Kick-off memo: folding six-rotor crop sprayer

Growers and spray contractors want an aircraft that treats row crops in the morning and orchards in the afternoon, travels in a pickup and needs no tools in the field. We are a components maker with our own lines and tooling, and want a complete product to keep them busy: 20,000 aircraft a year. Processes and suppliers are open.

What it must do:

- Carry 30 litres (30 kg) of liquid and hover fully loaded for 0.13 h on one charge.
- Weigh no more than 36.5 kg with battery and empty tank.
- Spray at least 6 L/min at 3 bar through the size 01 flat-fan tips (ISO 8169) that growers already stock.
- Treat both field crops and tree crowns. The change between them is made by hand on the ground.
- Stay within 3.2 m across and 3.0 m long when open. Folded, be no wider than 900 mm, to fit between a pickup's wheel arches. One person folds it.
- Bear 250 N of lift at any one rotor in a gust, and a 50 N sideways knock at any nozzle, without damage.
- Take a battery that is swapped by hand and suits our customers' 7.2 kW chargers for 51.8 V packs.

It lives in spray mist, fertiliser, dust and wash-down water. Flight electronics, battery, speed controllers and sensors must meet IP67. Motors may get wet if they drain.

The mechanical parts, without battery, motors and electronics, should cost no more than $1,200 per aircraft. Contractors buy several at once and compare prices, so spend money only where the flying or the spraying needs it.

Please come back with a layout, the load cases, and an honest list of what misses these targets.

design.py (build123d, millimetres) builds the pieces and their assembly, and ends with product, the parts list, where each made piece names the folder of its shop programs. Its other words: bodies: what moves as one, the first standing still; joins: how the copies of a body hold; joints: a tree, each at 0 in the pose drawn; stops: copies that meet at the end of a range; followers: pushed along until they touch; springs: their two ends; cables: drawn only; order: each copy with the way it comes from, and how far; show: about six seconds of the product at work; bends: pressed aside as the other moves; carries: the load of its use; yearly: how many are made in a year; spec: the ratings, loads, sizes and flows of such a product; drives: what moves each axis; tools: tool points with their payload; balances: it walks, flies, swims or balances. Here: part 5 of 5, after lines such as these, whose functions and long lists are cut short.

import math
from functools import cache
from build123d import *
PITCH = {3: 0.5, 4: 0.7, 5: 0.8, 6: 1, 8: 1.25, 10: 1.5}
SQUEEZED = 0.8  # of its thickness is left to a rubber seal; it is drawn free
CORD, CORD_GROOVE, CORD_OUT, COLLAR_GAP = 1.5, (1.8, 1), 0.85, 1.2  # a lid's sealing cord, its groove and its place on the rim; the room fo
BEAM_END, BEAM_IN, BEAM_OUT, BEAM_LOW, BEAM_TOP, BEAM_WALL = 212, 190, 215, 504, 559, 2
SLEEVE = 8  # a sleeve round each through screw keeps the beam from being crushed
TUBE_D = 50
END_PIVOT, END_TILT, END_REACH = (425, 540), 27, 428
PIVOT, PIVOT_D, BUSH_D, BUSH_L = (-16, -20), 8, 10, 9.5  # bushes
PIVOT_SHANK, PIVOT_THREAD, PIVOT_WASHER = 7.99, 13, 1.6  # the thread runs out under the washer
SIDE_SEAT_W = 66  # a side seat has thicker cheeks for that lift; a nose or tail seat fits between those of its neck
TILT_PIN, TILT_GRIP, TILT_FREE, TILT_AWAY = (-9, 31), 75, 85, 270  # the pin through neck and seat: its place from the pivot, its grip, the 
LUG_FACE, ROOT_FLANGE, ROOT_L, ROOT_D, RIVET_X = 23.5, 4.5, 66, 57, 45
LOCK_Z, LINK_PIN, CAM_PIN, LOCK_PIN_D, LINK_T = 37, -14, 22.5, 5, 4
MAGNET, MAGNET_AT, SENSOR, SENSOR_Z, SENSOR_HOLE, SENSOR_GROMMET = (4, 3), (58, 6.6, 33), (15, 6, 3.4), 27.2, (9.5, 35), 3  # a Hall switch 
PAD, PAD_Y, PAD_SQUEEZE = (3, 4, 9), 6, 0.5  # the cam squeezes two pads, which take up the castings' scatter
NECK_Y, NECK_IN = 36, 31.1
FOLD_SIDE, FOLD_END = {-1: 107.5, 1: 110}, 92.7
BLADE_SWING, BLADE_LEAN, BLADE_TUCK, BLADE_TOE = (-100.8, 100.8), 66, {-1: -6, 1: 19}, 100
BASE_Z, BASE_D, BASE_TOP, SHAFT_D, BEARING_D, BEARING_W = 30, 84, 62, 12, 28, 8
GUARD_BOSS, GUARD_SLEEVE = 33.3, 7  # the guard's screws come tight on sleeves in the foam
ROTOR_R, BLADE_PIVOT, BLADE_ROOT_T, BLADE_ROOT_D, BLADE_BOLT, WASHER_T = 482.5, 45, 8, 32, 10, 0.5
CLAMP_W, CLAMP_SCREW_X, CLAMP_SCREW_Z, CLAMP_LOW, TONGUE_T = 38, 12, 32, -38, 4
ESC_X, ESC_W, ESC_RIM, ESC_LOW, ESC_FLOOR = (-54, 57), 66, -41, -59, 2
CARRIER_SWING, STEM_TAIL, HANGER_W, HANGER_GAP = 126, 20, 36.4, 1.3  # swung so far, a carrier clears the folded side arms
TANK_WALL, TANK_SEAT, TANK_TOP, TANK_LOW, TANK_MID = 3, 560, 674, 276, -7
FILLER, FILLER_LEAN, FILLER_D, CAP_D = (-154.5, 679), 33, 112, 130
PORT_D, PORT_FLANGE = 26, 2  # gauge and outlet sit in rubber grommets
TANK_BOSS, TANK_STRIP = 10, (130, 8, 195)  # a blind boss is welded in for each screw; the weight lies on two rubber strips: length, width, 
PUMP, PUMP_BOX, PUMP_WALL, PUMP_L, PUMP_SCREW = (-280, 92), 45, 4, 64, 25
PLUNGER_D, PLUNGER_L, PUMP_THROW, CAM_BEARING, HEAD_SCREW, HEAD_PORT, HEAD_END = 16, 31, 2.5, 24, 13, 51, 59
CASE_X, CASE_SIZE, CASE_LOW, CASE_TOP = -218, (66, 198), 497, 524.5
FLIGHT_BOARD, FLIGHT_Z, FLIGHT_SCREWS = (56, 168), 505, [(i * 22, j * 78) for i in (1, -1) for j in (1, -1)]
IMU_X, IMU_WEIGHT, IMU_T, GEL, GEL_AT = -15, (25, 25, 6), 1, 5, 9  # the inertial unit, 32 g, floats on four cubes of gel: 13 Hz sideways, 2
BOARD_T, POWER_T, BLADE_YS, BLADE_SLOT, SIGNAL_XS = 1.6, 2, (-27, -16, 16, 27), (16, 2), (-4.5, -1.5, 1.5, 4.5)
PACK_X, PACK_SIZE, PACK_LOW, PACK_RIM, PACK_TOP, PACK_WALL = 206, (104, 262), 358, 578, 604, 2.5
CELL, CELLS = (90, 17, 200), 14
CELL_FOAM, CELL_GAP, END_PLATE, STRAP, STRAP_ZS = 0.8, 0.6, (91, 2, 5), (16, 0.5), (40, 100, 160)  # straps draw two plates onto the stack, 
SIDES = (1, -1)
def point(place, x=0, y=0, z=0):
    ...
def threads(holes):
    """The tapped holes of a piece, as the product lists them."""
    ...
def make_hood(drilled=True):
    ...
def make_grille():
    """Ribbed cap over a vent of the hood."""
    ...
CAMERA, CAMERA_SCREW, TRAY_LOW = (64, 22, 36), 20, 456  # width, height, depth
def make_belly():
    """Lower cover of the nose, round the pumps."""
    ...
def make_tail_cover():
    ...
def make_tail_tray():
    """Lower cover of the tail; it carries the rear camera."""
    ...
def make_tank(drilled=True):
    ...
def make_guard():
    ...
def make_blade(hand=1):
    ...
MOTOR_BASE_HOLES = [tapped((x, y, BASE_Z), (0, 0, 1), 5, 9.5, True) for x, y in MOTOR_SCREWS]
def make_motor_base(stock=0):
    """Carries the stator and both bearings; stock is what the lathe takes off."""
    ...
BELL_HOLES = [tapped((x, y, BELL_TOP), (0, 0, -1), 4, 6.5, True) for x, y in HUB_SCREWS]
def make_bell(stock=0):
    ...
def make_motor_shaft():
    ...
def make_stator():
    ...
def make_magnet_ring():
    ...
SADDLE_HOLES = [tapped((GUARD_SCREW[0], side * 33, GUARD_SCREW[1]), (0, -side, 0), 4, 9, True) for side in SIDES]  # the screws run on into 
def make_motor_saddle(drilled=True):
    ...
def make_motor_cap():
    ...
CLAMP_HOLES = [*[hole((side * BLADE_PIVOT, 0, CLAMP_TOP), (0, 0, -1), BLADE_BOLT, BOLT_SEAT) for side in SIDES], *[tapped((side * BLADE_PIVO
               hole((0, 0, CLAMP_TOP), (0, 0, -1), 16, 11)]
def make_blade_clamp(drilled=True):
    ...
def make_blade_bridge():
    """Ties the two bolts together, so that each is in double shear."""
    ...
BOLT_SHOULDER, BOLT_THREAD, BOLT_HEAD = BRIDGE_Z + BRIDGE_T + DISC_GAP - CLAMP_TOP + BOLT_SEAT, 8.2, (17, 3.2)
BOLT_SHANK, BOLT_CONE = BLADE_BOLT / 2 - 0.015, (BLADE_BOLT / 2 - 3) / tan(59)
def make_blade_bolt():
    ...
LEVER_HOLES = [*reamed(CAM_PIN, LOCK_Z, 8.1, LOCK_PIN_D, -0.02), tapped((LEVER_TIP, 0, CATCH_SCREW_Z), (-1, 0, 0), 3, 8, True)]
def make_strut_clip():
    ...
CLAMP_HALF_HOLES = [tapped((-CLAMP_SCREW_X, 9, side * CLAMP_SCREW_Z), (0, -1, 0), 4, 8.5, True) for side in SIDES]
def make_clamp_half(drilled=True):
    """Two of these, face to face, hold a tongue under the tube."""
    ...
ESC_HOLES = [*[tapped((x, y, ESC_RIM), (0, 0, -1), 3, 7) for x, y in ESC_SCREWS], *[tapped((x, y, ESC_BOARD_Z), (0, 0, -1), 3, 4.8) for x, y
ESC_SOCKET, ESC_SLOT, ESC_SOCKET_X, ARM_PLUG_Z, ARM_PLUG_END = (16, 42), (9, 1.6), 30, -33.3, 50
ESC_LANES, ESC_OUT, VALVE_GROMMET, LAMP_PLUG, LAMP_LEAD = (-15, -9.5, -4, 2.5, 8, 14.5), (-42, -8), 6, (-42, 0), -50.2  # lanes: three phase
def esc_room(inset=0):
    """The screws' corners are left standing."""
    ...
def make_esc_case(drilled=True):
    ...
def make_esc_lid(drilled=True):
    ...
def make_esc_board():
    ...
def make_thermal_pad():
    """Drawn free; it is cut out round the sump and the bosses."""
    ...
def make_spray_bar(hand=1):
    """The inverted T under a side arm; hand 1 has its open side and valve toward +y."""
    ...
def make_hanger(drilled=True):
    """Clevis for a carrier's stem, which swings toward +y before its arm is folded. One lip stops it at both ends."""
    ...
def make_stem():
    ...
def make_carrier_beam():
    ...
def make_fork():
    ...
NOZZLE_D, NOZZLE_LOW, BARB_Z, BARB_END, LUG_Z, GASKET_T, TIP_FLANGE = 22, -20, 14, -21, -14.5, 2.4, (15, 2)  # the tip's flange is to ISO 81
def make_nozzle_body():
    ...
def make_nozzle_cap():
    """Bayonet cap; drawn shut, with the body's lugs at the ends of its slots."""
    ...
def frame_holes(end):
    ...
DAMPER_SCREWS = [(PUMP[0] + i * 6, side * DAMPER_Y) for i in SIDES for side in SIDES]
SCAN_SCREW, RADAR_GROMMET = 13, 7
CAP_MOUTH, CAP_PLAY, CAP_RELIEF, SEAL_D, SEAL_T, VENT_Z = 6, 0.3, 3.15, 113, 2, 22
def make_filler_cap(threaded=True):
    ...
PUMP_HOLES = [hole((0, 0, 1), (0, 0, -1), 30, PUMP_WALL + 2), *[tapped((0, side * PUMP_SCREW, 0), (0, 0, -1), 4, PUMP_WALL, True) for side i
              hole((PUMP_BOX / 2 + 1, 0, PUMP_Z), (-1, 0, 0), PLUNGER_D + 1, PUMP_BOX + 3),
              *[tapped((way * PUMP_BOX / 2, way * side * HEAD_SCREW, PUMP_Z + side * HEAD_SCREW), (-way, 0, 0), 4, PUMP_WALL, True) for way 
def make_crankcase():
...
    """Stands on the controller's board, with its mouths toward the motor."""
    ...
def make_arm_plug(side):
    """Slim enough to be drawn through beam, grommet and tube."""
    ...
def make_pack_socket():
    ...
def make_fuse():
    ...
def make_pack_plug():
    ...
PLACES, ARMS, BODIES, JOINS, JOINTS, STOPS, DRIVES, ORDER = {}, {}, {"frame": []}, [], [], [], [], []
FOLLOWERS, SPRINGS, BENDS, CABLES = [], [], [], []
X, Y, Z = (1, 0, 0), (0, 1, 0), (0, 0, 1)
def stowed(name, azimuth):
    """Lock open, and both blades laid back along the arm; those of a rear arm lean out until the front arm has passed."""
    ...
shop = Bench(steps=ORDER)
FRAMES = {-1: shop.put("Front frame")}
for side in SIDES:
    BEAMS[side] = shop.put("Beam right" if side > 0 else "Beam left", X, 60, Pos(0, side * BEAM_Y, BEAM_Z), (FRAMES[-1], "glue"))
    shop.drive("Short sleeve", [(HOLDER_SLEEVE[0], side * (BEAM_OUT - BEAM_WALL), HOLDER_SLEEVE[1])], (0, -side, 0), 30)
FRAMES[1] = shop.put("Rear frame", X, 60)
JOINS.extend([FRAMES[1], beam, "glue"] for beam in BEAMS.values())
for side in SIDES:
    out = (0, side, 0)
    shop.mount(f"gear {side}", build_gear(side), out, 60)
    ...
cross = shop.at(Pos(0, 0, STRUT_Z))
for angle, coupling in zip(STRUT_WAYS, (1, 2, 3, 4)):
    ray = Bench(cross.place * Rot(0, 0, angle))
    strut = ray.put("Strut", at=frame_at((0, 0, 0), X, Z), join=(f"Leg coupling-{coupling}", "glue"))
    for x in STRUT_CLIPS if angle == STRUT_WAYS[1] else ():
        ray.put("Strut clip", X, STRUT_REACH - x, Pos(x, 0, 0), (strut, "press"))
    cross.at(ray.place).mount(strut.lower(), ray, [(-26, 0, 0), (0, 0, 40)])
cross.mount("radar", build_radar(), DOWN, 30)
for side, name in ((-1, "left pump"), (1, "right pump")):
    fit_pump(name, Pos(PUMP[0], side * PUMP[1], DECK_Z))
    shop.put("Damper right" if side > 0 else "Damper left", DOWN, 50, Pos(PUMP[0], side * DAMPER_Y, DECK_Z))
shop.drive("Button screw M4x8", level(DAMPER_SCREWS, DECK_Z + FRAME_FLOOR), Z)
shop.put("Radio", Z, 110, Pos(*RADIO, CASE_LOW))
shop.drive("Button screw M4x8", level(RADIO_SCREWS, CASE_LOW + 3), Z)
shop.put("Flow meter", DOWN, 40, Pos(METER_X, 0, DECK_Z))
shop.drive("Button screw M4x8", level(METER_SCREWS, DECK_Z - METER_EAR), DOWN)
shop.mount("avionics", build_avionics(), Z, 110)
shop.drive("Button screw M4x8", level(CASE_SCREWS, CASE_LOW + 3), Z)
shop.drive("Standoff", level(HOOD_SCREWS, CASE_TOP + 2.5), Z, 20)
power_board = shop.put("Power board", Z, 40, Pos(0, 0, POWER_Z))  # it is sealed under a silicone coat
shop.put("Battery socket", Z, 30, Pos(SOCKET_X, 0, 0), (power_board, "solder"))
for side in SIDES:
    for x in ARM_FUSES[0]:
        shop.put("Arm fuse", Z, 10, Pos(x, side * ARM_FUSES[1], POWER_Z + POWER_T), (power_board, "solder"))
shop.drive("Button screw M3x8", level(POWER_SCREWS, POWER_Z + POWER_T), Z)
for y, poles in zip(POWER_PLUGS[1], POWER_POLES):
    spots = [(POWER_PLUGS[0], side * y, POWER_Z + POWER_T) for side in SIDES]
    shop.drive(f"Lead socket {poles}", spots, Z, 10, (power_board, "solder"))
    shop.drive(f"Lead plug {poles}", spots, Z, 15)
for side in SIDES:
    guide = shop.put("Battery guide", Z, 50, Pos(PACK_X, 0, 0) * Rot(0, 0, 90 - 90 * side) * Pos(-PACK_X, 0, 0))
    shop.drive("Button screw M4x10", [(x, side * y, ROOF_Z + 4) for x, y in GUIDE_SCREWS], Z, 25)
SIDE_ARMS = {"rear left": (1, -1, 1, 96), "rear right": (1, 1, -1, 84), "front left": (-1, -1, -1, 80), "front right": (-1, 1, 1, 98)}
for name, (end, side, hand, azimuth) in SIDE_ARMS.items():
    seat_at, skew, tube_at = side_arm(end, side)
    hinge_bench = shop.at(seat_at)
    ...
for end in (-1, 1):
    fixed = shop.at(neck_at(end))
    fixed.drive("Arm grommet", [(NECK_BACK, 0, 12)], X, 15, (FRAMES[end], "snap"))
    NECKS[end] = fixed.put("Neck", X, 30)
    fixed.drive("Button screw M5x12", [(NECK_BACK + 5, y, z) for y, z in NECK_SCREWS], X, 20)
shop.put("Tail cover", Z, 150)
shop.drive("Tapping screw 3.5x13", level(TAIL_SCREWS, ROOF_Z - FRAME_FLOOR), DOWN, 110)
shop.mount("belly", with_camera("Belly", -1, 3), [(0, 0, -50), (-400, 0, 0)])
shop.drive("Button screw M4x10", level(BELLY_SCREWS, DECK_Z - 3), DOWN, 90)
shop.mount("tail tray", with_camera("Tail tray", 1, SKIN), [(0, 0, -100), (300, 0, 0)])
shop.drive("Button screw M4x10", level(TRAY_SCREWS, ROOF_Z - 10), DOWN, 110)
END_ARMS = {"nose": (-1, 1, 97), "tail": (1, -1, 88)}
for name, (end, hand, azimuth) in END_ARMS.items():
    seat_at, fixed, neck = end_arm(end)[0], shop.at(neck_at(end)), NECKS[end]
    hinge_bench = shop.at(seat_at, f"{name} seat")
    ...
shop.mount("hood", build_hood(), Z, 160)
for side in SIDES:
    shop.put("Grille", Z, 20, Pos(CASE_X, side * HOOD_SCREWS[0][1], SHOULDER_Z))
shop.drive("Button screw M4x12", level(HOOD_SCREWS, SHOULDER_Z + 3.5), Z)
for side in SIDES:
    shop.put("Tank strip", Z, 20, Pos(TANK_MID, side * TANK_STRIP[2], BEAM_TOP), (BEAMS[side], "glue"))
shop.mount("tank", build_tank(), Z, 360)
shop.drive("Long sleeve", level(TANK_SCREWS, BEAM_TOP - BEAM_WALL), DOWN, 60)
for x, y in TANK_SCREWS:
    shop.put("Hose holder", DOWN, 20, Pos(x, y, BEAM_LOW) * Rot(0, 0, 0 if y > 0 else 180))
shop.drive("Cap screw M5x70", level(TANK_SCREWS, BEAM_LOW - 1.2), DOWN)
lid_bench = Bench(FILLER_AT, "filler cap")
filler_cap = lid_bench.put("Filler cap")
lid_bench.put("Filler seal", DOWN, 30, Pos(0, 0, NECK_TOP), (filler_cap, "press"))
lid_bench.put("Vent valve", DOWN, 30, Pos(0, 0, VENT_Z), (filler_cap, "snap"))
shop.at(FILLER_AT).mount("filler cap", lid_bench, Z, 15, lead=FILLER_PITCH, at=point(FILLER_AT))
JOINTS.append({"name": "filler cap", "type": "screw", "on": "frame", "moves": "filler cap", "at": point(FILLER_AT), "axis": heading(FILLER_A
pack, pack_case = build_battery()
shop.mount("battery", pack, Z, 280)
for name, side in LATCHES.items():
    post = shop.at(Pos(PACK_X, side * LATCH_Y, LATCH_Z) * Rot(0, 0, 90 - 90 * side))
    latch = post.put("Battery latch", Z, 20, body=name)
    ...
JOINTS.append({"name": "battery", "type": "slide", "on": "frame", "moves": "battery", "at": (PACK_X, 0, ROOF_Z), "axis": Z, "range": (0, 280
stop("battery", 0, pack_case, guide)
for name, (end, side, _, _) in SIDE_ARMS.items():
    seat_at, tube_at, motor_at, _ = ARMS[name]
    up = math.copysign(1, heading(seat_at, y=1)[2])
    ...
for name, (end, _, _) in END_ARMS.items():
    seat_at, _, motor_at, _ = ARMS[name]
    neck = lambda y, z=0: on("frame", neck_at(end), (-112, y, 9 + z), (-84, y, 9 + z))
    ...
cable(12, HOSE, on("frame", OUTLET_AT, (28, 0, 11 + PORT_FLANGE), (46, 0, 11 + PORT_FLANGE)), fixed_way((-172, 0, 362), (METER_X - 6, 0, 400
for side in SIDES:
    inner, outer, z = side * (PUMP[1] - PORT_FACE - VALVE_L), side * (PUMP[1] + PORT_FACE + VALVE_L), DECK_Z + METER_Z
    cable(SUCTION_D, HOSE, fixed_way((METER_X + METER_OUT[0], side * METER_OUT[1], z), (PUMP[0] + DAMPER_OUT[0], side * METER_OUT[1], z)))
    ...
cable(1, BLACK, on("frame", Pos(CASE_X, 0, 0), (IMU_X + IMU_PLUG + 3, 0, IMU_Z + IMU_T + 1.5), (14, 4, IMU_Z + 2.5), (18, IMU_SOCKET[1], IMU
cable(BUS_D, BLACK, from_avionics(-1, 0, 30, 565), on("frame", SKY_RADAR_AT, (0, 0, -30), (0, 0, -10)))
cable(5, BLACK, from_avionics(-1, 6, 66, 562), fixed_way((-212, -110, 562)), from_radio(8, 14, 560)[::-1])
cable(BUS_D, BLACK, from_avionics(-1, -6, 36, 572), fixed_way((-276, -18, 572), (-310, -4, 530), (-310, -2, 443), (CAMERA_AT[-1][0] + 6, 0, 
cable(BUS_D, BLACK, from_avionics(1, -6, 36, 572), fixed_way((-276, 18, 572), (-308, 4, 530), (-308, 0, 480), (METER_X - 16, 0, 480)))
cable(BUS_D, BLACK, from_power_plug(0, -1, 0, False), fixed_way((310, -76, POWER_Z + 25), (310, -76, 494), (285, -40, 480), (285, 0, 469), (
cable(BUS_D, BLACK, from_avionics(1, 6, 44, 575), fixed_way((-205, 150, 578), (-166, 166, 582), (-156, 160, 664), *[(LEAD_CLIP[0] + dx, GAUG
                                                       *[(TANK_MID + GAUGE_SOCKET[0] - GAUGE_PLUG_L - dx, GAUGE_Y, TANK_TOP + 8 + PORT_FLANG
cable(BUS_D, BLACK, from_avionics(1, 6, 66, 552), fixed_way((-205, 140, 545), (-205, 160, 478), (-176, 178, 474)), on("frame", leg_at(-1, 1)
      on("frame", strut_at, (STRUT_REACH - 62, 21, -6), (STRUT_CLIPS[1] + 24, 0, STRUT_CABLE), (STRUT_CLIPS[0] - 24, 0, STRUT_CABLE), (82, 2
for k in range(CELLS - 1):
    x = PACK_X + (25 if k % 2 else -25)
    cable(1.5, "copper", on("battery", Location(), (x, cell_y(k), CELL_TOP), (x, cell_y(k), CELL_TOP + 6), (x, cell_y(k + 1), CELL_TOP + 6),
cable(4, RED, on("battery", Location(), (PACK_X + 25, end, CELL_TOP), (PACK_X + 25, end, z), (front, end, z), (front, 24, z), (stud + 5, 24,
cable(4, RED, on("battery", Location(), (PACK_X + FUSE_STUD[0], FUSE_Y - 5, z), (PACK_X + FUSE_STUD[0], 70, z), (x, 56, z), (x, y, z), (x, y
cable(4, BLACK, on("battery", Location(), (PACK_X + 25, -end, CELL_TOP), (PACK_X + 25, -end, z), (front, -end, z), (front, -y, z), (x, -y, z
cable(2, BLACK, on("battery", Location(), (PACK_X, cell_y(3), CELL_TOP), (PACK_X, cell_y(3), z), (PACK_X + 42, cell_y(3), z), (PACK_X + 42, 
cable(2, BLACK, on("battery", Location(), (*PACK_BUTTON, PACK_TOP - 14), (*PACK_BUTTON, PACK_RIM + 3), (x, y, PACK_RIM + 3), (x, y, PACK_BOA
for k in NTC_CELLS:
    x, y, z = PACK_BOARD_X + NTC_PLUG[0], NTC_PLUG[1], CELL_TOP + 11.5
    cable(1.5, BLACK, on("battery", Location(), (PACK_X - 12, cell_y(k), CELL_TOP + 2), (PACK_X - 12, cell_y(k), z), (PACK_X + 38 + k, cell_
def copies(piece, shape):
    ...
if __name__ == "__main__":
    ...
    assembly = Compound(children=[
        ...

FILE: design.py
        *copies("Strut clip", make_strut_clip()),  # Strut clip
        *copies("Clamp half", make_clamp_half()),  # Clamp half
        *copies("Motor guard", make_guard()),  # Motor guard
        *copies("Motor saddle", make_motor_saddle()),  # Motor saddle
        *copies("Motor cap", make_motor_cap()),  # Motor cap
        *copies("Motor base", make_motor_base()),  # Motor base
        *copies("Bell", make_bell()),  # Bell
        *copies("Motor shaft", make_motor_shaft()),  # Motor shaft
        *copies("Blade clamp", make_blade_clamp()),  # Blade clamp
        *copies("Blade bridge", make_blade_bridge()),  # Blade bridge
        *copies("Blade bolt", make_blade_bolt()),  # Blade bolt
        *copies("Blade CCW", make_blade(1)),  # Blade CCW
        *copies("Blade CW", make_blade(-1)),  # Blade CW
        *copies("Controller case", make_esc_case()),  # Controller case
        *copies("Controller lid", make_esc_lid()),  # Controller lid
        *copies("Controller board", make_esc_board()),  # Controller board
        *copies("Spray bar left", make_spray_bar(1)),  # Spray bar left
        *copies("Spray bar right", make_spray_bar(-1)),  # Spray bar right
        *copies("Carrier hanger", make_hanger()),  # Carrier hanger
        *copies("Carrier stem", make_stem()),  # Carrier stem
        *copies("Carrier beam", make_carrier_beam()),  # Carrier beam
        *copies("Carrier fork", make_fork()),  # Carrier fork
        *copies("Nozzle body", make_nozzle_body()),  # Nozzle body
        *copies("Nozzle cap", make_nozzle_cap()),  # Nozzle cap
        *copies("Hood", make_hood()),  # Hood
        *copies("Grille", make_grille()),  # Grille
        *copies("Belly", make_belly()),  # Belly
        *copies("Tail cover", make_tail_cover()),  # Tail cover
        *copies("Tail tray", make_tail_tray()),  # Tail tray
        *copies("Tank", make_tank()),  # Tank
        *copies("Filler cap", make_filler_cap()),  # Filler cap
        *copies("Crankcase", make_crankcase()),  # Crankcase
        *copies("Pump head", make_pump_head()),  # Pump head
        *copies("Plunger", make_plunger()),  # Plunger
        *copies("Plunger spring", make_plunger_spring()),  # Plunger spring
        *copies("Eccentric", make_eccentric()),  # Eccentric
        *copies("Avionics case", make_avionics_case()),  # Avionics case
        *copies("Avionics lid", make_avionics_lid()),  # Avionics lid
        *copies("Flight board", make_flight_board()),  # Flight board
        *copies("Inertial board", make_inertial_board()),  # Inertial board
        *copies("Inertial weight", make_inertial_weight()),  # Inertial weight
        *copies("Power board", make_power_board()),  # Power board
        *copies("End plate", make_end_plate()),  # End plate
        *copies("Battery guide", make_pack_guide()),  # Battery guide
        *copies("Battery case", make_pack_case()),  # Battery case
        *copies("Battery lid", make_pack_lid()),  # Battery lid
        *copies("Battery handle", make_pack_handle()),  # Battery handle
        *copies("Handle clip", make_handle_clip()),  # Handle clip
        *copies("Battery latch", make_pack_latch()),  # Battery latch
        *copies("Battery board", make_pack_board()),  # Battery board
        *copies("Stator", make_stator()),  # Stator
        *copies("Magnet ring", make_magnet_ring()),  # Magnet ring
        *copies("Motor bearing inner", make_ring(SHAFT_D, 17.1, BEARING_W)),  # Motor bearing inner
        *copies("Motor bearing outer", make_ring(17.6, BEARING_D, BEARING_W)),  # Motor bearing outer
        *copies("Circlip", make_external_circlip_ring()),  # Circlip
        *copies("Blade washer", make_ring(BLADE_BOLT + 0.2, 26, WASHER_T)),  # Blade washer
        *copies("Pivot bush", make_bush()),  # Pivot bush
        *copies("Rivet", make_rivet()),  # Rivet
        *copies("Lock pin", make_turned((LOCK_PIN_D, 0, 16))),  # Lock pin
        *copies("Lock sensor", make_block(*SENSOR[:2], 0, SENSOR[2], 1)),  # Lock sensor
        *copies("Lock magnet", make_turned((MAGNET[0], 0, MAGNET[1]))),  # Lock magnet
        *copies("Tilt pin", make_tilt_pin()),  # Tilt pin
        *copies("Arm lamp", make_lamp()),  # Arm lamp
        *copies("Radio whip", make_whip()),  # Radio whip
        *copies("Valve", make_valve()),  # Valve
        *copies("Valve left", make_valve(-1)),  # Valve left
        *copies("Nozzle gasket", make_ring(9, 22, GASKET_T / SQUEEZED)),  # Nozzle gasket
        *copies("Nozzle tip", make_tip()),  # Nozzle tip
        *copies("Pump motor", make_pump_motor()),  # Pump motor
        *copies("Pump motor shaft", make_pump_shaft()),  # Pump motor shaft
        *copies("Eccentric bearing", make_ring(ECCENTRIC[0], CAM_BEARING, ECCENTRIC[1])),  # Eccentric bearing
        *copies("Plunger seal", make_o_ring()),  # Plunger seal
        *copies("Inlet valve", make_check_valve(8.6, 5)),  # Inlet valve
        *copies("Outlet valve", make_check_valve()),  # Outlet valve
        *copies("End plug", make_end_plug()),  # End plug
        *copies("Damper left", make_damper(-1)),  # Damper left
        *copies("Damper right", make_damper(1)),  # Damper right
        *copies("Radio", make_radio()),  # Radio
        *copies("Set screw M3x8", make_set_screw(3, 8)),  # Set screw M3x8
        *copies("Flow meter", make_flow_meter()),  # Flow meter
        *copies("Level gauge", make_gauge()),  # Level gauge
        *copies("Gauge plug", make_gauge_plug()),  # Gauge plug
        *copies("Lead clip", make_lead_clip()),  # Lead clip
        *copies("Outlet filter", make_filter()),  # Outlet filter
        *copies("Tank boss", make_tank_boss()),  # Tank boss
        *copies("Tank strip", make_block(*TANK_STRIP[:2], 0, (TANK_SEAT - BEAM_TOP) / SQUEEZED, 1)),  # Tank strip
        *copies("Filler seal", make_ring(FILLER_D - 2 * TANK_WALL - 1, SEAL_D, SEAL_T / SQUEEZED)),  # Filler seal
        *copies("Hose holder", make_p_clip()),  # Hose holder
        *copies("Scan motor", make_scan_motor()),  # Scan motor
        *copies("Scan motor shaft", make_turned((5, -3, -27))),  # Scan motor shaft
        *copies("Radar scanner", make_scanner()),  # Radar scanner
        *copies("RTK antenna", make_antenna()),  # RTK antenna
        *copies("Upward radar", make_sky_radar()),  # Upward radar
        *copies("Camera", make_camera()),  # Camera
        *copies("Harness socket left", make_harness_socket("left")),  # Harness socket left
        *copies("Harness socket right", make_harness_socket("right")),  # Harness socket right
        *copies("Harness plug left", make_harness_plug("left")),  # Harness plug left
        *copies("Harness plug right", make_harness_plug("right")),  # Harness plug right
        *copies("Harness seal", make_collar(*PLUG_SIZE, CASE_TOP, CASE_TOP + 2.5)),  # Harness seal
        *copies("Controller socket", make_arm_socket()),  # Controller socket
        *copies("Supply plug", make_arm_plug(1)),  # Supply plug
        *copies("Motor plug", make_arm_plug(-1)),  # Motor plug
        *copies("Socket seal", make_collar(*ESC_SOCKET, ESC_RIM, CLAMP_LOW)),  # Socket seal
        *copies("Controller seal", make_cord(esc_room(), CORD_OUT, ESC_RIM)),  # Controller seal
        *copies("Valve grommet", make_grommet(VALVE_GROMMET, 2.4, CLAMP_LOW - ESC_RIM, 9, 1, 0.3)),  # Valve grommet
        *copies("Sensor grommet", make_grommet(SENSOR_GROMMET, 1.6, (ROOT_D - TUBE_D) / 2 + 0.2, 4.6, 0.6)),  # Sensor grommet
        *copies("Standoff", make_standoff()),  # Standoff
        *copies("Battery socket", make_pack_socket()),  # Battery socket
        *copies("Battery plug", make_pack_plug()),  # Battery plug
        *copies("Battery plug seal", make_collar(*PACK_PLUG, PACK_RIM - 4, PACK_RIM)),  # Battery plug seal
        *copies("Battery seal", make_cord(pack_plan(0), -PACK_WALL / 2, PACK_RIM - CORD_GROOVE[1])),  # Battery seal
        *copies("Gap pad", make_block(*GAP_PAD[:2], 0, GAP_PAD[2])),  # Gap pad
        *copies("Cell thermistor", make_block(10, 5, 0, 2, 1)),  # Cell thermistor
        *copies("Battery button", make_turned((16, 0, 2), (12, 0, -14))),  # Battery button
        *copies("Panel nut", make_nut(12, THIN_NUTS)),  # Panel nut
        *copies("Short sleeve", make_ring(5.3, SLEEVE, BEAM_OUT - BEAM_IN - BEAM_WALL)),  # Short sleeve
        *copies("Long sleeve", make_ring(5.3, SLEEVE, BEAM_TOP - BEAM_LOW - BEAM_WALL)),  # Long sleeve
        *copies("Main fuse", make_fuse()),  # Main fuse
        *copies("Arm fuse", make_block(*ARM_FUSE[:2], 0, ARM_FUSE[2], 1)),  # Arm fuse
        *copies("Disc spring", make_disc_spring()),  # Disc spring
        *copies("Wave washer", make_wave_washer()),  # Wave washer
        *copies("Latch washer", make_ring(4.3, 16, 1.2)),  # Latch washer
        *copies("Friction washer", make_ring(5.2, 15, 1.5)),  # Friction washer
        *copies("Lock pad", make_block(*PAD[:2], -PAD[2], 0, 0.3)),  # Lock pad
        *copies("Bumper", make_bumper()),  # Bumper
        *copies("Tank grommet", make_grommet(PORT_D, 18.8, TANK_WALL, 34, PORT_FLANGE)),  # Tank grommet
        *copies("Arm grommet", make_grommet(25, 21, 6.8, 26.6, 1)),  # Arm grommet
        *copies("Lead grommet", make_lead_grommet()),  # Lead grommet
        *copies("Vent valve", make_vent_valve()),  # Vent valve
        *copies("Lid seal", make_cord(case_room(), CORD_OUT, CASE_TOP)),  # Lid seal
        *copies("Thermal pad", make_thermal_pad()),  # Thermal pad
        *copies("Guard sleeve", make_ring(4.3, 7, GUARD_SLEEVE)),  # Guard sleeve
        *copies("Cell", make_block(*CELL[:2], 0, CELL[2])),  # Cell
        *copies("Cell foam", make_block(CELL[0], CELL_FOAM, 0, CELL[2], 0)),  # Cell foam
        *copies("Cell strap", make_strap()),  # Cell strap
        *copies("Potting", make_potting()),  # Potting
        *copies("Breather", make_breather()),  # Breather
        *copies("Radar grommet", make_grommet(RADAR_GROMMET, 3.3, 2.5, 10, 1, 0.3)),  # Radar grommet
        *copies("Gel cube", make_block(GEL, GEL, 0, GEL, 0)),  # Gel cube
        *copies("Antenna jack", make_coax_jack()),  # Antenna jack
        *copies("Jack nut", make_nut(COAX_D, THIN_NUTS)),  # Jack nut
        *copies("Lead socket 2", make_lead_socket(2)),  # Lead socket 2
        *copies("Lead socket 6", make_lead_socket(6)),  # Lead socket 6
        *copies("Lead socket 8", make_lead_socket(8)),  # Lead socket 8
        *copies("Lead plug 2", make_lead_plug(2)),  # Lead plug 2
        *copies("Lead plug 6", make_lead_plug(6)),  # Lead plug 6
        *copies("Lead plug 8", make_lead_plug(8)),  # Lead plug 8
        *copies("Cap screw M5x50", make_cap_screw(5, 50)),  # Cap screw M5x50
        *copies("Cap screw M5x70", make_cap_screw(5, 70)),  # Cap screw M5x70
        *copies("Button screw M3x6", make_button_screw(3, 6)),  # Button screw M3x6
        *copies("Button screw M3x8", make_button_screw(3, 8)),  # Button screw M3x8
        *copies("Button screw M3x12", make_button_screw(3, 12)),  # Button screw M3x12
        *copies("Button screw M4x8", make_button_screw(4, 8)),  # Button screw M4x8
        *copies("Button screw M4x10", make_button_screw(4, 10)),  # Button screw M4x10
        *copies("Button screw M4x12", make_button_screw(4, 12)),  # Button screw M4x12
        *copies("Button screw M4x16", make_button_screw(4, 16)),  # Button screw M4x16
        *copies("Button screw M4x20", make_button_screw(4, 20)),  # Button screw M4x20
        *copies("Button screw M5x12", make_button_screw(5, 12)),  # Button screw M5x12
        *copies("Button screw M5x14", make_button_screw(5, 14)),  # Button screw M5x14
        *copies("Button screw M5x16", make_button_screw(5, 16)),  # Button screw M5x16
        *copies("Button screw M5x20", make_button_screw(5, 20)),  # Button screw M5x20
        *copies("Button screw M5x40", make_button_screw(5, 40)),  # Button screw M5x40
        *copies("Button screw M5x45", make_button_screw(5, 45)),  # Button screw M5x45
        *copies("Sealing screw M3x10", make_button_screw(3, 10)),  # Sealing screw M3x10
        *copies("Tapping screw 3.5x13", make_tapping_screw(3.5, 13)),  # Tapping screw 3.5x13
        *copies("Tapping screw 3.5x16", make_tapping_screw(3.5, 16)),  # Tapping screw 3.5x16
        *copies("Lock nut M5", make_nut(5)),  # Lock nut M5
        *copies("Lock nut M8", make_nut(8)),  # Lock nut M8
        *copies("Washer M8", make_ring(8.4, 16, PIVOT_WASHER)),  # Washer M8
        *copies("Thin nut M10", make_nut(10, THIN_NUTS)),  # Thin nut M10
    ])

CAST, NYLON, ACETAL, COVER, PROFILE, TUBE = "aluminium A380", "PA6-GF30", "acetal (POM)", "ASA", "aluminium 6063-T6", "aluminium 7075-T6"
BOLT_STEEL, BLADE_PLASTIC = "bolt steel 23MnB4", "PPS-GF40"
HARNESS_CONNECTOR = "sealed latching 34-pole connector, four rows at 4 mm, 13 A a pole, screwed to the board, key "
ARM_CONNECTOR = "sealed latching connector 100 V 90 A: board socket, keyed supply plug with CAN contacts, keyed three-pole motor plug"
DARK_COAT, GREY_COAT, BLACK_COAT, ANODISED, CARBON = "#454547 paint", "#626264 paint", "#2c2c2e paint", "#4e4e50 anodised aluminium", "#38383a anodised aluminium"
DARK, SHELL_GREY = "#3c3c3e plastic", "#929294 plastic"


def made(folder, material, finish, holes=(), **words):
    return {"folder": folder, "material": material, "finish": finish, **({"threads": threads(holes)} if holes else {}), **words}


def bought(name, material, finish, grams, **words):
    return {"bought": name, "material": material, "finish": finish, "grams": grams, **words}


def thread(male, d, start, end, pitch=None, x=0, y=0):
    return {"male": male, "d": d, "pitch": pitch or PITCH[d], "from": (x, y, start), "to": (x, y, end)}


SOCKET_THREADS = [thread(False, 3, FLIGHT_Z + BOARD_T, FLIGHT_Z + BOARD_T + 6, y=side * PLUG_SCREW) for side in SIDES]
DAMPER_THREADS = [thread(False, 4, 0, -8, x=x - PUMP[0]) for x, _ in DAMPER_SCREWS[::2]]

HANDS = {**{name: arm[2:] for name, arm in SIDE_ARMS.items()}, **{name: arm[1:] for name, arm in END_ARMS.items()}}


def working(turns):
    """Rotors, pumps and radar, after so many turns."""
    return {**{f"{name} rotor": hand * 360 * turns for name, (hand, _) in HANDS.items()}, "left pump": 360 * turns, "right pump": 360 * turns, "radar scan": 180 * turns}


def stowing(names, *joints, turns=0):
    return {f"{name} {joint}": stowed(name, HANDS[name][1])[f"{name} {joint}"] + 360 * turns * HANDS[name][0] for name in names for joint in joints}


def tucked(turns):
    """The blades of the folded side arms, turned in against the body."""
    pose = {}
    for name, (end, side, hand, azimuth) in SIDE_ARMS.items():
        pose[f"{name} rotor"] = 90 - azimuth + end * side * BLADE_TUCK[end] + 360 * turns * hand
        pose[f"{name} blade {'a' if end * side < 0 else 'b'}"] = -end * side * BLADE_TOE
    return pose


def each(names, joint, value):
    return {f"{name} {joint}": value for name in names}


SHOW = [{"move": working(5), "seconds": 2.2, "steady": True},
        {"move": {**stowing(HANDS, "rotor", turns=6), **each(END_ARMS, "pin", TILT_FREE)}, "seconds": 0.6},
        {"move": each(END_ARMS, "tilt", -END_TILT), "seconds": 0.6},
        {"move": {**stowing(HANDS, "lever"), **each(END_ARMS, "pin", 0)}, "seconds": 0.5},
        {"move": {**stowing(HANDS, "link", "blade a", "blade b"), **each(END_ARMS, "carrier", CARRIER_SWING)}, "seconds": 0.7},
        {"move": each(END_ARMS, "fold", 90), "seconds": 0.7},
        {"move": each(("rear left", "rear right"), "fold", FOLD_SIDE[1]), "seconds": 0.7},
        {"move": each(("front left", "front right"), "fold", FOLD_SIDE[-1]), "seconds": 0.7},
        {"move": tucked(6), "seconds": 0.3}]

product = {
    "name": "Folding six-rotor crop sprayer",
    "yearly": 20000,
    "pieces": {
        "Front frame": made("front_frame", CAST, DARK_COAT, frame_holes(-1)),
        "Rear frame": made("rear_frame", CAST, DARK_COAT, frame_holes(1)),
        "Beam left": made("beam_left", PROFILE, ANODISED),
        "Beam right": made("beam_right", PROFILE, ANODISED),
        "Neck": made("neck", CAST, GREY_COAT),
        "Front holder": made("front_holder", CAST, DARK_COAT),
        "Rear holder": made("rear_holder", CAST, DARK_COAT),
        "Skid": made("skid", "aluminium 6061-T4", BLACK_COAT),
        "Foot": made("foot", "rubber EPDM", "black rubber"),
        "Leg coupling": made("leg_coupling", "aluminium A356", DARK_COAT),
        "Leg": made("leg", TUBE, CARBON),
        "Leg socket left": made("leg_socket_left", CAST, DARK_COAT),
        "Leg socket right": made("leg_socket_right", CAST, DARK_COAT),
        "Strut": made("strut", TUBE, CARBON),
        "Radar bracket": made("radar_bracket", NYLON, DARK),
        "Radar lid": made("radar_lid", "ASA", DARK),
        "Radome": made("radome", "ASA", "#505052 plastic"),
        "Arm seat": made("arm_seat", CAST, DARK_COAT),
        "Tilt seat": made("tilt_seat", CAST, GREY_COAT),
        "Arm root": made("arm_root", CAST, GREY_COAT),
        "Arm root left": made("arm_root_left", CAST, DARK_COAT),
        "Arm root right": made("arm_root_right", CAST, DARK_COAT),
        "Lock link": made("lock_link", "stainless steel 304", "stainless steel"),
        "Lock lever": made("lock_lever", CAST, DARK_COAT, LEVER_HOLES),
        "Lock catch": made("lock_catch", ACETAL, DARK, flexible=True),
        "Side pivot bolt": made("side_pivot_bolt", BOLT_STEEL, "blackened steel", threads=[thread(True, PIVOT_D, 1 - SIDE_SEAT_W, -SIDE_SEAT_W - PIVOT_THREAD)]),
        "Neck pivot bolt": made("neck_pivot_bolt", BOLT_STEEL, "blackened steel", threads=[thread(True, PIVOT_D, 1 - 2 * NECK_Y, -2 * NECK_Y - PIVOT_THREAD)]),
        "Long tube front left": made("long_tube_front_left", TUBE, CARBON),
        "Long tube front right": made("long_tube_front_right", TUBE, CARBON),
        "Long tube rear left": made("long_tube_rear_left", TUBE, CARBON),
        "Long tube rear right": made("long_tube_rear_right", TUBE, CARBON),
        "Short tube": made("short_tube", TUBE, CARBON),
        "Hose clip": made("hose_clip", "TPU", "#58585a plastic"),
        "Stem clip": made("stem_clip", "TPU", "#38383a plastic"),
        "Strut clip": made("strut_clip", "TPU", "#38383a plastic"),
        "Clamp half": made("clamp_half", CAST, GREY_COAT, CLAMP_HALF_HOLES),
        "Motor guard": made("motor_guard", "foam", "#404042 plastic"),
        "Motor saddle": made("motor_saddle", CAST, DARK_COAT, SADDLE_HOLES),
        "Motor cap": made("motor_cap", CAST, DARK_COAT),
        "Motor base": made("motor_base", CAST, BLACK_COAT, MOTOR_BASE_HOLES),
        "Bell": made("bell", CAST, DARK_COAT, BELL_HOLES),
        "Motor shaft": made("motor_shaft", "stainless steel 303", "stainless steel"),
        "Blade clamp": made("blade_clamp", CAST, DARK_COAT, CLAMP_HOLES),
        "Blade bridge": made("blade_bridge", "aluminium 5052-H32", ANODISED),
        "Blade bolt": made("blade_bolt", BOLT_STEEL, "zinc steel", threads=[thread(True, 6, -BOLT_SHOULDER - BOLT_CONE, -BOLT_SHOULDER - BOLT_THREAD)]),
        "Blade CCW": made("blade_ccw", BLADE_PLASTIC, "#48484a plastic"),
        "Blade CW": made("blade_cw", BLADE_PLASTIC, "#48484a plastic"),
        "Controller case": made("controller_case", CAST, "#b8b8ba paint", ESC_HOLES),
        "Controller lid": made("controller_lid", "PA6-GF30", DARK),
        "Controller board": made("controller_board", "FR4", "green"),
        "Spray bar left": made("spray_bar_left", NYLON, DARK),
        "Spray bar right": made("spray_bar_right", NYLON, DARK),
        "Carrier hanger": made("carrier_hanger", CAST, DARK_COAT),
        "Carrier stem": made("carrier_stem", PROFILE, ANODISED),
        "Carrier beam": made("carrier_beam", NYLON, DARK),
        "Carrier fork": made("carrier_fork", NYLON, DARK),
        "Nozzle body": made("nozzle_body", ACETAL, DARK),
        "Nozzle cap": made("nozzle_cap", ACETAL, "#f5841f plastic"),
        "Hood": made("hood", COVER, SHELL_GREY),
        "Grille": made("grille", COVER, DARK),
        "Belly": made("belly", COVER, "#555557 plastic"),
        "Tail cover": made("tail_cover", COVER, SHELL_GREY),
        "Tail tray": made("tail_tray", COVER, "#555557 plastic"),
        "Tank": made("tank", "HDPE", "#b4b4b2 plastic"),
        "Filler cap": made("filler_cap", "PP", "#45433f plastic"),
        "Crankcase": made("crankcase", PROFILE, ANODISED, PUMP_HOLES),
        "Pump head": made("pump_head", ACETAL, DARK, HEAD_HOLES),
        "Plunger": made("plunger", "stainless steel 420", "stainless steel"),
        "Plunger spring": made("plunger_spring", "stainless steel 304", "stainless steel"),
        "Eccentric": made("eccentric", "stainless steel 303", "stainless steel"),
        "Avionics case": made("avionics_case", CAST, DARK_COAT, CASE_HOLES),
        "Avionics lid": made("avionics_lid", CAST, DARK_COAT),
        "Flight board": made("flight_board", "FR4", "green"),
        "Inertial board": made("inertial_board", "FR4", "green"),
        "Inertial weight": made("inertial_weight", "stainless steel 304", "stainless steel"),
        "Power board": made("power_board", "FR4", "black"),
        "End plate": made("end_plate", "aluminium 5052-H32", "aluminium"),
        "Battery guide": made("battery_guide", NYLON, DARK),
        "Battery case": made("battery_case", "PC-ABS V0", DARK),
        "Battery lid": made("battery_lid", CAST, "#48484a paint", PACK_LID_HOLES),
        "Battery handle": made("battery_handle", CAST, DARK_COAT),
        "Handle clip": made("handle_clip", NYLON, DARK),
        "Battery latch": made("battery_latch", NYLON, DARK),
        "Battery board": made("battery_board", "FR4", "green"),
        "Stator": bought("frameless outrunner motor 100 x 18, 77 rpm/V, 60 V 3600 W", "steel and copper", "copper", 440),
        "Magnet ring": bought("frameless outrunner motor 100 x 18, 77 rpm/V, 60 V 3600 W", "steel and NdFeB", DARK_COAT, 190),
        "Motor bearing inner": {"bought": "BEARING 6001"},
        "Motor bearing outer": {"bought": "BEARING 6001"},
        "Circlip": bought("shaft circlip DIN 471 12 x 1, groove 11.5 x 1.1", "spring steel", "blackened spring steel", 0.5),
        "Blade washer": bought("PTFE thrust washer 10.2 x 26 x 0.5", "PTFE", "white plastic", 0.5),
        "Pivot bush": bought("flanged composite bush 8 x 10 x 9.5, flange 15", "mild steel strip with sintered bronze and PTFE lining", "tin-plated steel", 2.7),
        "Rivet": bought("sealed blind rivet 4 x 9.5, dome, aluminium", "aluminium AlMg3.5", "aluminium", 0.5, set=True),
        "Lock pin": {"bought": "ISO2338 5x16"},
        "Lock sensor": bought("potted Hall switch 15 x 6 x 3.4, on at 20 mT, 5 to 24 V, IP67", "PBT", "black plastic", 1),
        "Lock magnet": {"bought": "MAGNET 4x3"},
        "Tilt pin": bought("ball lock pin 8 x 75, button handle, 28 kN double shear", "stainless steel", "stainless steel", 45),
        "Arm lamp": bought("potted LED position lamp 15 V 2 W", "PC", "clear", 6),
        "Radio whip": bought("whip antenna 2.4 and 5.8 GHz", "TPU", DARK, 14),

        "Valve": bought("solenoid valve 15 V 3 W, normally shut, 6 mm barbs, FKM seat", "PP", DARK, 58),
        "Valve left": bought("solenoid valve 15 V 3 W, normally shut, 6 mm barbs, FKM seat, left hand", "PP", DARK, 58),
        "Nozzle gasket": bought("nozzle gasket 9 x 22 x 3, FKM 60 Shore A", "rubber FKM", "black rubber", 1.7),
        "Nozzle tip": bought("flat-fan nozzle tip 110-01, ISO 8169", "stainless steel", "stainless steel", 3),
        "Pump motor": bought("brushless gear motor 36 x 38, 60 V 60 W, with driver", "aluminium", BLACK_COAT, 150),
        "Pump motor shaft": bought("brushless gear motor 36 x 38, 60 V 60 W, with driver", "steel", "stainless steel", 22),
        "Eccentric bearing": {"bought": "BEARING 6802"},
        "Plunger seal": bought("O-ring 15.6 x 2, FKM", "rubber FKM", "black rubber", 0.3),
        "Inlet valve": bought("check valve M8 with face seal and 8 mm barb, FKM seat, flow from barb to thread", "PP", "white plastic", 2, threads=[thread(True, 8, 0, -PORT_THREAD)]),
        "Outlet valve": bought("check valve M8 with face seal and 6 mm barb, FKM seat, flow from thread to barb", "PP", "white plastic", 2, threads=[thread(True, 8, 0, -PORT_THREAD)]),
        "End plug": bought("ribbed end plug for square tube 45 x 45 x 4", "LDPE", "black plastic", 4.5),
        "Damper left": bought("diaphragm pulsation damper 12 ml, FKM, one inlet and two outlets, 8 mm barbs, left hand", "PP", DARK, 24, threads=DAMPER_THREADS),
        "Damper right": bought("diaphragm pulsation damper 12 ml, FKM, one inlet and two outlets, 8 mm barbs", "PP", DARK, 24, threads=DAMPER_THREADS),
        "Radio": bought("control and video radio 2.4 and 5.8 GHz, two antenna and two 720p camera inputs, H.264 encoder, UART, CAN, 15 V 7 W, IP67", "aluminium", BLACK_COAT, 70),
        "Set screw M3x8": {"bought": "ISO4026 M3x8"},
        "Flow meter": bought("two-channel electromagnetic flow meter 0.25 to 20 L/min, 15 V", "PP", DARK, 130),
        "Level gauge": bought("continuous level gauge 350 mm, 5 V, with barbed spigot", "PP", "light grey plastic", 70),
        "Gauge plug": bought("sealed latching plug, 3 poles, with a moulded boot", "TPU", "black plastic", 8),
        "Lead clip": bought("weld-on clip for a 3.5 mm cable", "HDPE", "white plastic", 0.5),
        "Outlet filter": bought("tank outlet with 50 mesh strainer and 12 mm barb", "PP", DARK, 28),
        "Tank boss": bought("spin-weld boss 10 x 18, blind, with a moulded-in stainless M5 insert", "HDPE", "white plastic", 3, threads=[thread(False, 5, -1, 14.5)]),
        "Tank strip": bought("self-adhesive rubber strip 130 x 8 x 1.25, EPDM", "rubber EPDM", "black rubber", 1.5),
        "Filler seal": bought("flat sealing ring 105 x 113 x 2.5, EPDM", "rubber EPDM", "black rubber", 4),
        "Hose holder": bought("nylon P-clip 9.5", "PA6", DARK, 1),
        "Scan motor": bought("flat brushless servo motor 36 x 14 with driver, absolute encoder, CAN and slip ring, 15 V 5 W", "aluminium", BLACK_COAT, 45, threads=[thread(False, 3, 0, -7, y=side * SCAN_SCREW) for side in SIDES]),
        "Scan motor shaft": bought("flat brushless servo motor 36 x 14 with driver, absolute encoder, CAN and slip ring, 15 V 5 W", "steel", "stainless steel", 3.6),
        "Radar scanner": bought("24 GHz radar module 15 V 12 W", "FR4", "green", 60),
        "RTK antenna": bought("RTK antenna 38 x 25, M10 stud", "ASA", SHELL_GREY, 30, threads=[thread(True, 10, 0, -10)]),
        "Upward radar": bought("upward radar module 15 V 4 W, M10 stud", "PC", DARK, 35, threads=[thread(True, 10, 0, -10)]),
        "Camera": bought("720p camera with two LED lamps, 15 V 8 W, IP67", "aluminium", BLACK_COAT, 60, threads=[thread(False, 4, 0, 9, y=side * CAMERA_SCREW) for side in SIDES]),
        "Harness socket left": bought(HARNESS_CONNECTOR + "B", "PBT", "black plastic", 22, threads=SOCKET_THREADS),
        "Harness socket right": bought(HARNESS_CONNECTOR + "A", "PBT", "black plastic", 22, threads=SOCKET_THREADS),
        "Harness plug left": bought(HARNESS_CONNECTOR + "B", "PBT", "black plastic", 18),
        "Harness plug right": bought(HARNESS_CONNECTOR + "A", "PBT", "black plastic", 18),
        "Harness seal": bought("collar seal for a 22 x 50 socket, EPDM", "rubber EPDM", "black rubber", 0.6),
        "Controller socket": bought(ARM_CONNECTOR, "copper and PA6", "black plastic", 26),
        "Supply plug": bought(ARM_CONNECTOR, "copper and PA6", "black plastic", 7),
        "Motor plug": bought(ARM_CONNECTOR, "copper and PA6", "black plastic", 7),
        "Socket seal": bought("collar seal for a 16 x 42 socket, EPDM", "rubber EPDM", "black rubber", 0.6),
        "Controller seal": bought("EPDM sponge cord 1.5 x 1.5, joined to a ring of 330", "foam", "black rubber", 0.3),
        "Valve grommet": bought("sealing grommet for a 2.5 mm lead in a 6 mm hole, silicone", "silicone", "black rubber", 0.2),
        "Sensor grommet": bought("sleeve grommet for a 1.6 mm lead in a 3 mm hole, EPDM", "rubber EPDM", "black rubber", 0.05),
        "Standoff": bought("hexagon standoff M4 x 70, male and female", "aluminium", "aluminium", 8, threads=[thread(True, 4, 0, -8), thread(False, 4, 60, 70)]),
        "Battery socket": bought("battery connector 60 V 300 A with guide pins, four blades and four signal contacts that float 1.5 mm", "copper and PA6", "black plastic", 45),
        "Battery plug": bought("sealed battery connector 60 V 300 A, four power and four signal contacts", "copper and PA6", "black plastic", 60),
        "Battery plug seal": bought("collar seal for a 24 x 76 plug, EPDM", "rubber EPDM", "black rubber", 1.4),
        "Battery seal": bought("EPDM sponge cord 1.5 x 1.5, joined to a ring of 860", "foam", "black rubber", 0.7),
        "Gap pad": bought("ultra-soft insulating thermal gap pad 58 x 44 x 5, 6 W/mK, 25 Shore 00", "silicone", "grey rubber", 38),
        "Cell thermistor": bought("NTC thermistor 10k on a flat tab, with lead", "epoxy", "black plastic", 0.3),
        "Battery button": bought("sealed push button 12 mm with lamp", "PC", "grey plastic", 5, threads=[thread(True, 12, 0, -14, 0.75)]),
        "Panel nut": bought("panel nut M12 x 0.75", "brass", "nickel", 1, threads=[thread(False, 12, 0, 2.5, 0.75)]),
        "Short sleeve": bought("aluminium spacer 8 x 5.3 x 23", "aluminium", "aluminium", 1.7),
        "Long sleeve": bought("aluminium spacer 8 x 5.3 x 53", "aluminium", "aluminium", 4),
        "Main fuse": bought("bolt-down fuse 300 A 70 V in its holder with two M6 studs", "copper and PA6", "black plastic", 45),
        "Arm fuse": bought("surface-mounted board fuse 100 A 75 V, 8 x 12 x 5", "copper and PA6", "white plastic", 1.5),
        "Disc spring": bought("disc spring DIN 2093 C, 20 x 10.2 x 0.5, 254 N", "stainless spring steel 301", "stainless steel", 0.91, flexible=True),
        "Wave washer": bought("wave spring washer 8 x 14 x 0.15, for 8 mm shaft, 25 N", "stainless spring steel 301", "stainless steel", 0.12, flexible=True),
        "Latch washer": bought("large or penny washer M4, 16 x 1.2, zinc steel", "mild steel", "zinc steel", 1.76),
        "Friction washer": bought("self-adhesive rubber washer 5.2 x 15 x 1.5, EPDM", "rubber EPDM", "black rubber", 0.3),
        "Lock pad": bought("polyurethane pad 9 x 4 x 3, 55 Shore D", "TPU", "black rubber", 0.13),
        "Bumper": bought("push-in rubber bumper 10 x 8 for a 4 mm hole", "rubber EPDM", "black rubber", 0.7),
        "Tank grommet": bought("top-hat tank grommet for a 26 mm hole and a 20 mm spigot, FKM", "rubber FKM", "black rubber", 5),
        "Arm grommet": bought("sleeve grommet 25 x 21 for a 7 mm wall, EPDM", "rubber EPDM", "black rubber", 1.9),
        "Lead grommet": bought("oval silicone grommet for three 4 mm leads", "silicone", "black rubber", 0.2),
        "Vent valve": bought("two-way umbrella valve 16 mm, FKM: lets air in at 0.01 bar and out at 0.05", "rubber FKM", "black rubber", 0.4),
        "Lid seal": bought("EPDM sponge cord 1.5 x 1.5, joined to a ring", "foam", "black rubber", 0.4),
        "Thermal pad": bought("soft insulating thermal pad 105 x 60 x 0.5, die cut, 3 W/mK", "silicone", "grey rubber", 7),
        "Guard sleeve": bought("aluminium spacer 7 x 4.3 x 7", "aluminium", "aluminium", 0.45),
        "Cell": bought("lithium polymer pouch cell 3.7 V 29 Ah, 17 x 90 x 200", "aluminium laminate", "aluminium", 640),
        "Cell foam": bought("microcellular PU compression pad 90 x 200 x 0.8, adhesive on both faces", "foam", "black rubber", 3.5),
        "Cell strap": bought("PET strap 16 x 0.5, tensioned and welded to a ring", "PET", "green plastic", 7.5, flexible=True),
        "Potting": bought("flame-retardant PU potting foam, 0.3 g/cm3, poured", "PU resin", "grey plastic", 110),
        "Breather": bought("breather vent 19 x 12, an ePTFE membrane on a self-adhesive polyester carrier, IP67, 5 l/min at 70 mbar", "polyester", "white plastic", 0.1),
        "Radar grommet": bought("sealing grommet for a 3.5 mm cable in a 7 mm hole, silicone", "silicone", "black rubber", 0.3),
        "Gel cube": bought("adhesive damping gel 5 x 5 x 5, 30 kPa", "silicone", "clear", 0.13),
        "Antenna jack": bought("sealed SMA bulkhead jack with O-ring, on a 1.13 mm coaxial lead with U.FL plug", "brass", "gold", 4, threads=[thread(True, COAX_D, 0, 11, 25.4 / 36)]),
        "Jack nut": bought("SMA panel nut 1/4-36", "brass", "gold", 0.4, threads=[thread(False, COAX_D, 0, THIN_NUTS[COAX_D][1], 25.4 / 36)]),
        **{f"Lead {half} {poles}": bought(f"sealed latching {poles}-pole connector JST JWPF, 100 V 3 A, IPX7", "PBT", "white plastic", 0.4 + 0.2 * poles) for half in ("socket", "plug") for poles in LEAD_PLUG},
        "Cap screw M5x50": {"bought": "ISO4762 M5x50"},
        "Cap screw M5x70": {"bought": "ISO4762 M5x70"},
        "Button screw M3x6": {"bought": "ISO7380 M3x6"},
        "Button screw M3x8": {"bought": "ISO7380 M3x8"},
        "Button screw M3x12": {"bought": "ISO7380 M3x12"},
        "Button screw M4x8": {"bought": "ISO7380 M4x8"},
        "Button screw M4x10": {"bought": "ISO7380 M4x10"},
        "Button screw M4x12": {"bought": "ISO7380 M4x12"},
        "Button screw M4x16": {"bought": "ISO7380 M4x16"},
        "Button screw M4x20": {"bought": "ISO7380 M4x20"},
        "Button screw M5x12": {"bought": "ISO7380 M5x12"},
        "Button screw M5x14": {"bought": "ISO7380 M5x14"},
        "Button screw M5x16": {"bought": "ISO7380 M5x16"},
        "Button screw M5x20": {"bought": "ISO7380 M5x20"},
        "Button screw M5x40": {"bought": "ISO7380 M5x40"},
        "Button screw M5x45": {"bought": "ISO7380 M5x45"},
        "Sealing screw M3x10": bought("button-head sealing screw M3 x 10 with an O-ring under its head", "stainless steel", "stainless steel", 0.7, threads=[thread(True, 3, 0, -10)]),
        "Tapping screw 3.5x13": {"bought": "TAPPING 3.5x13"},
        "Tapping screw 3.5x16": {"bought": "TAPPING 3.5x16"},
        "Lock nut M5": {"bought": "ISO7040 M5"},
        "Lock nut M8": {"bought": "ISO7040 M8"},
        "Washer M8": {"bought": "ISO7089 M8"},
        "Thin nut M10": {"bought": "ISO4035 M10"},
    },
    "bodies": BODIES, "joins": JOINS, "joints": JOINTS, "stops": STOPS, "followers": FOLLOWERS, "springs": SPRINGS, "bends": BENDS,
    "drives": DRIVES,
    "tools": [{"on": "Tank-1", "at": (-20, 0, 490), "payload_kg": 30}],
    "carries": [{"on": ["Tank-1"], "newtons": 300}],
    "balances": True,
    # The battery board first charges the 4.9 mF of link capacitors through 10 ohm for 0.3 s, and closes the return when less than 3 V is left across it. It opens it when the button is pressed
    #   on the ground (that is the stop), on a short, and at the end of a charge. While the motors are armed its processor holds both banks on beside the monitor, and the fuses alone guard against a short;
    #   a low cell, or heat at one of its three thermistors, it reports over the plug's CAN contacts, and the aircraft lands. Its switch gives its 27 W to the cast lid.
    # 51.8 V rail: battery plug, socket, power board with a 100 A fuse for each arm; a red and a black 5.5 mm cable (60 A) and a keyed plug to each speed controller; three 4 mm phase leads to its motor. No brakes; rotor angle from the back-EMF.
    #   A speed controller measures its current on shunts, and cuts back at the motor's peak of 89 A or when its thermistor is hot.
    # 51.8 V, a 4 A fuse for each pump: a sealed plug of its own on the power board, 5 mm feed through each beam, flight board, 3.5 mm cable with the speed line to each pump motor and its driver (1.2 A, 2 A at most).
    # Flight core, 15 V, 0.7 A: two fused 1 A converters on the power board, one to each feed, joined by diodes; either alone carries the radio and the 5 V and 3.3 V of level gauge, processor, sensors and RTK receivers.
    # Sensors, four converters of 15 V, 1 A on the power board: by the right feed, one to the scanning radar (0.8 A) and one to its servo motor (0.33 A); one by the left feed, by a resetting fuse each, to the upward radar, the front camera,
    #   the flow meter and the front and nose lock sensors; one by the power board's own plugs to the rear camera and the rear and tail lock sensors, whose signals run forward in the feeds.
    # 15 V, 1 A in each speed controller: its gate drivers, its lamp, and its valves by 2.5 mm leads.
    # CAN, with a crystal and a 60 V proof driver on every board: a 3.5 mm cable to each speed controller, and the battery's plug; a second bus to the radars and the flow meter. The radio takes both cameras' video and a serial line from the flight board. It is on the speed controllers' bus too, and sends them the remote control's stop key itself.
    #   Coaxial leads run from the flight board through sealed jacks to both RTK antennas, and from the radio to both whips. A flat lead takes 3.3 V and SPI to the inertial board.
    "cables": CABLES,
    "order": ORDER,
    "show": SHOW,
    "spec": {"grams": 36500, "volts": 51.8, "watts": 10000, "ip": 67, "run_hours": 0.13,
             # The tank breathes through the valve in its cap; a rotor pulls with 185 N, and with 250 N in a gust
             "loads": [{"in": "Tank-1", "bar": 0.05}, {"in": "Filler cap-1", "bar": 0.05}, {"in": "Pump head-1", "bar": 8}, {"on": "Blade clamp-1", "newtons": 250, "way": Z}],
             "flows": [{"of": "water", "bar": 4, "in": point(PLACES["Nozzle body"][0], BARB_END + 8, 0, BARB_Z), "out": point(PLACES["Nozzle tip"][0], z=1), "bore": 3},
                       {"of": "water", "bar": 4, "in": point(PLACES["Inlet valve"][0], z=VALVE_L - 8), "out": point(PLACES["Outlet valve"][0], z=VALVE_L - 8), "bore": 4}]},
}
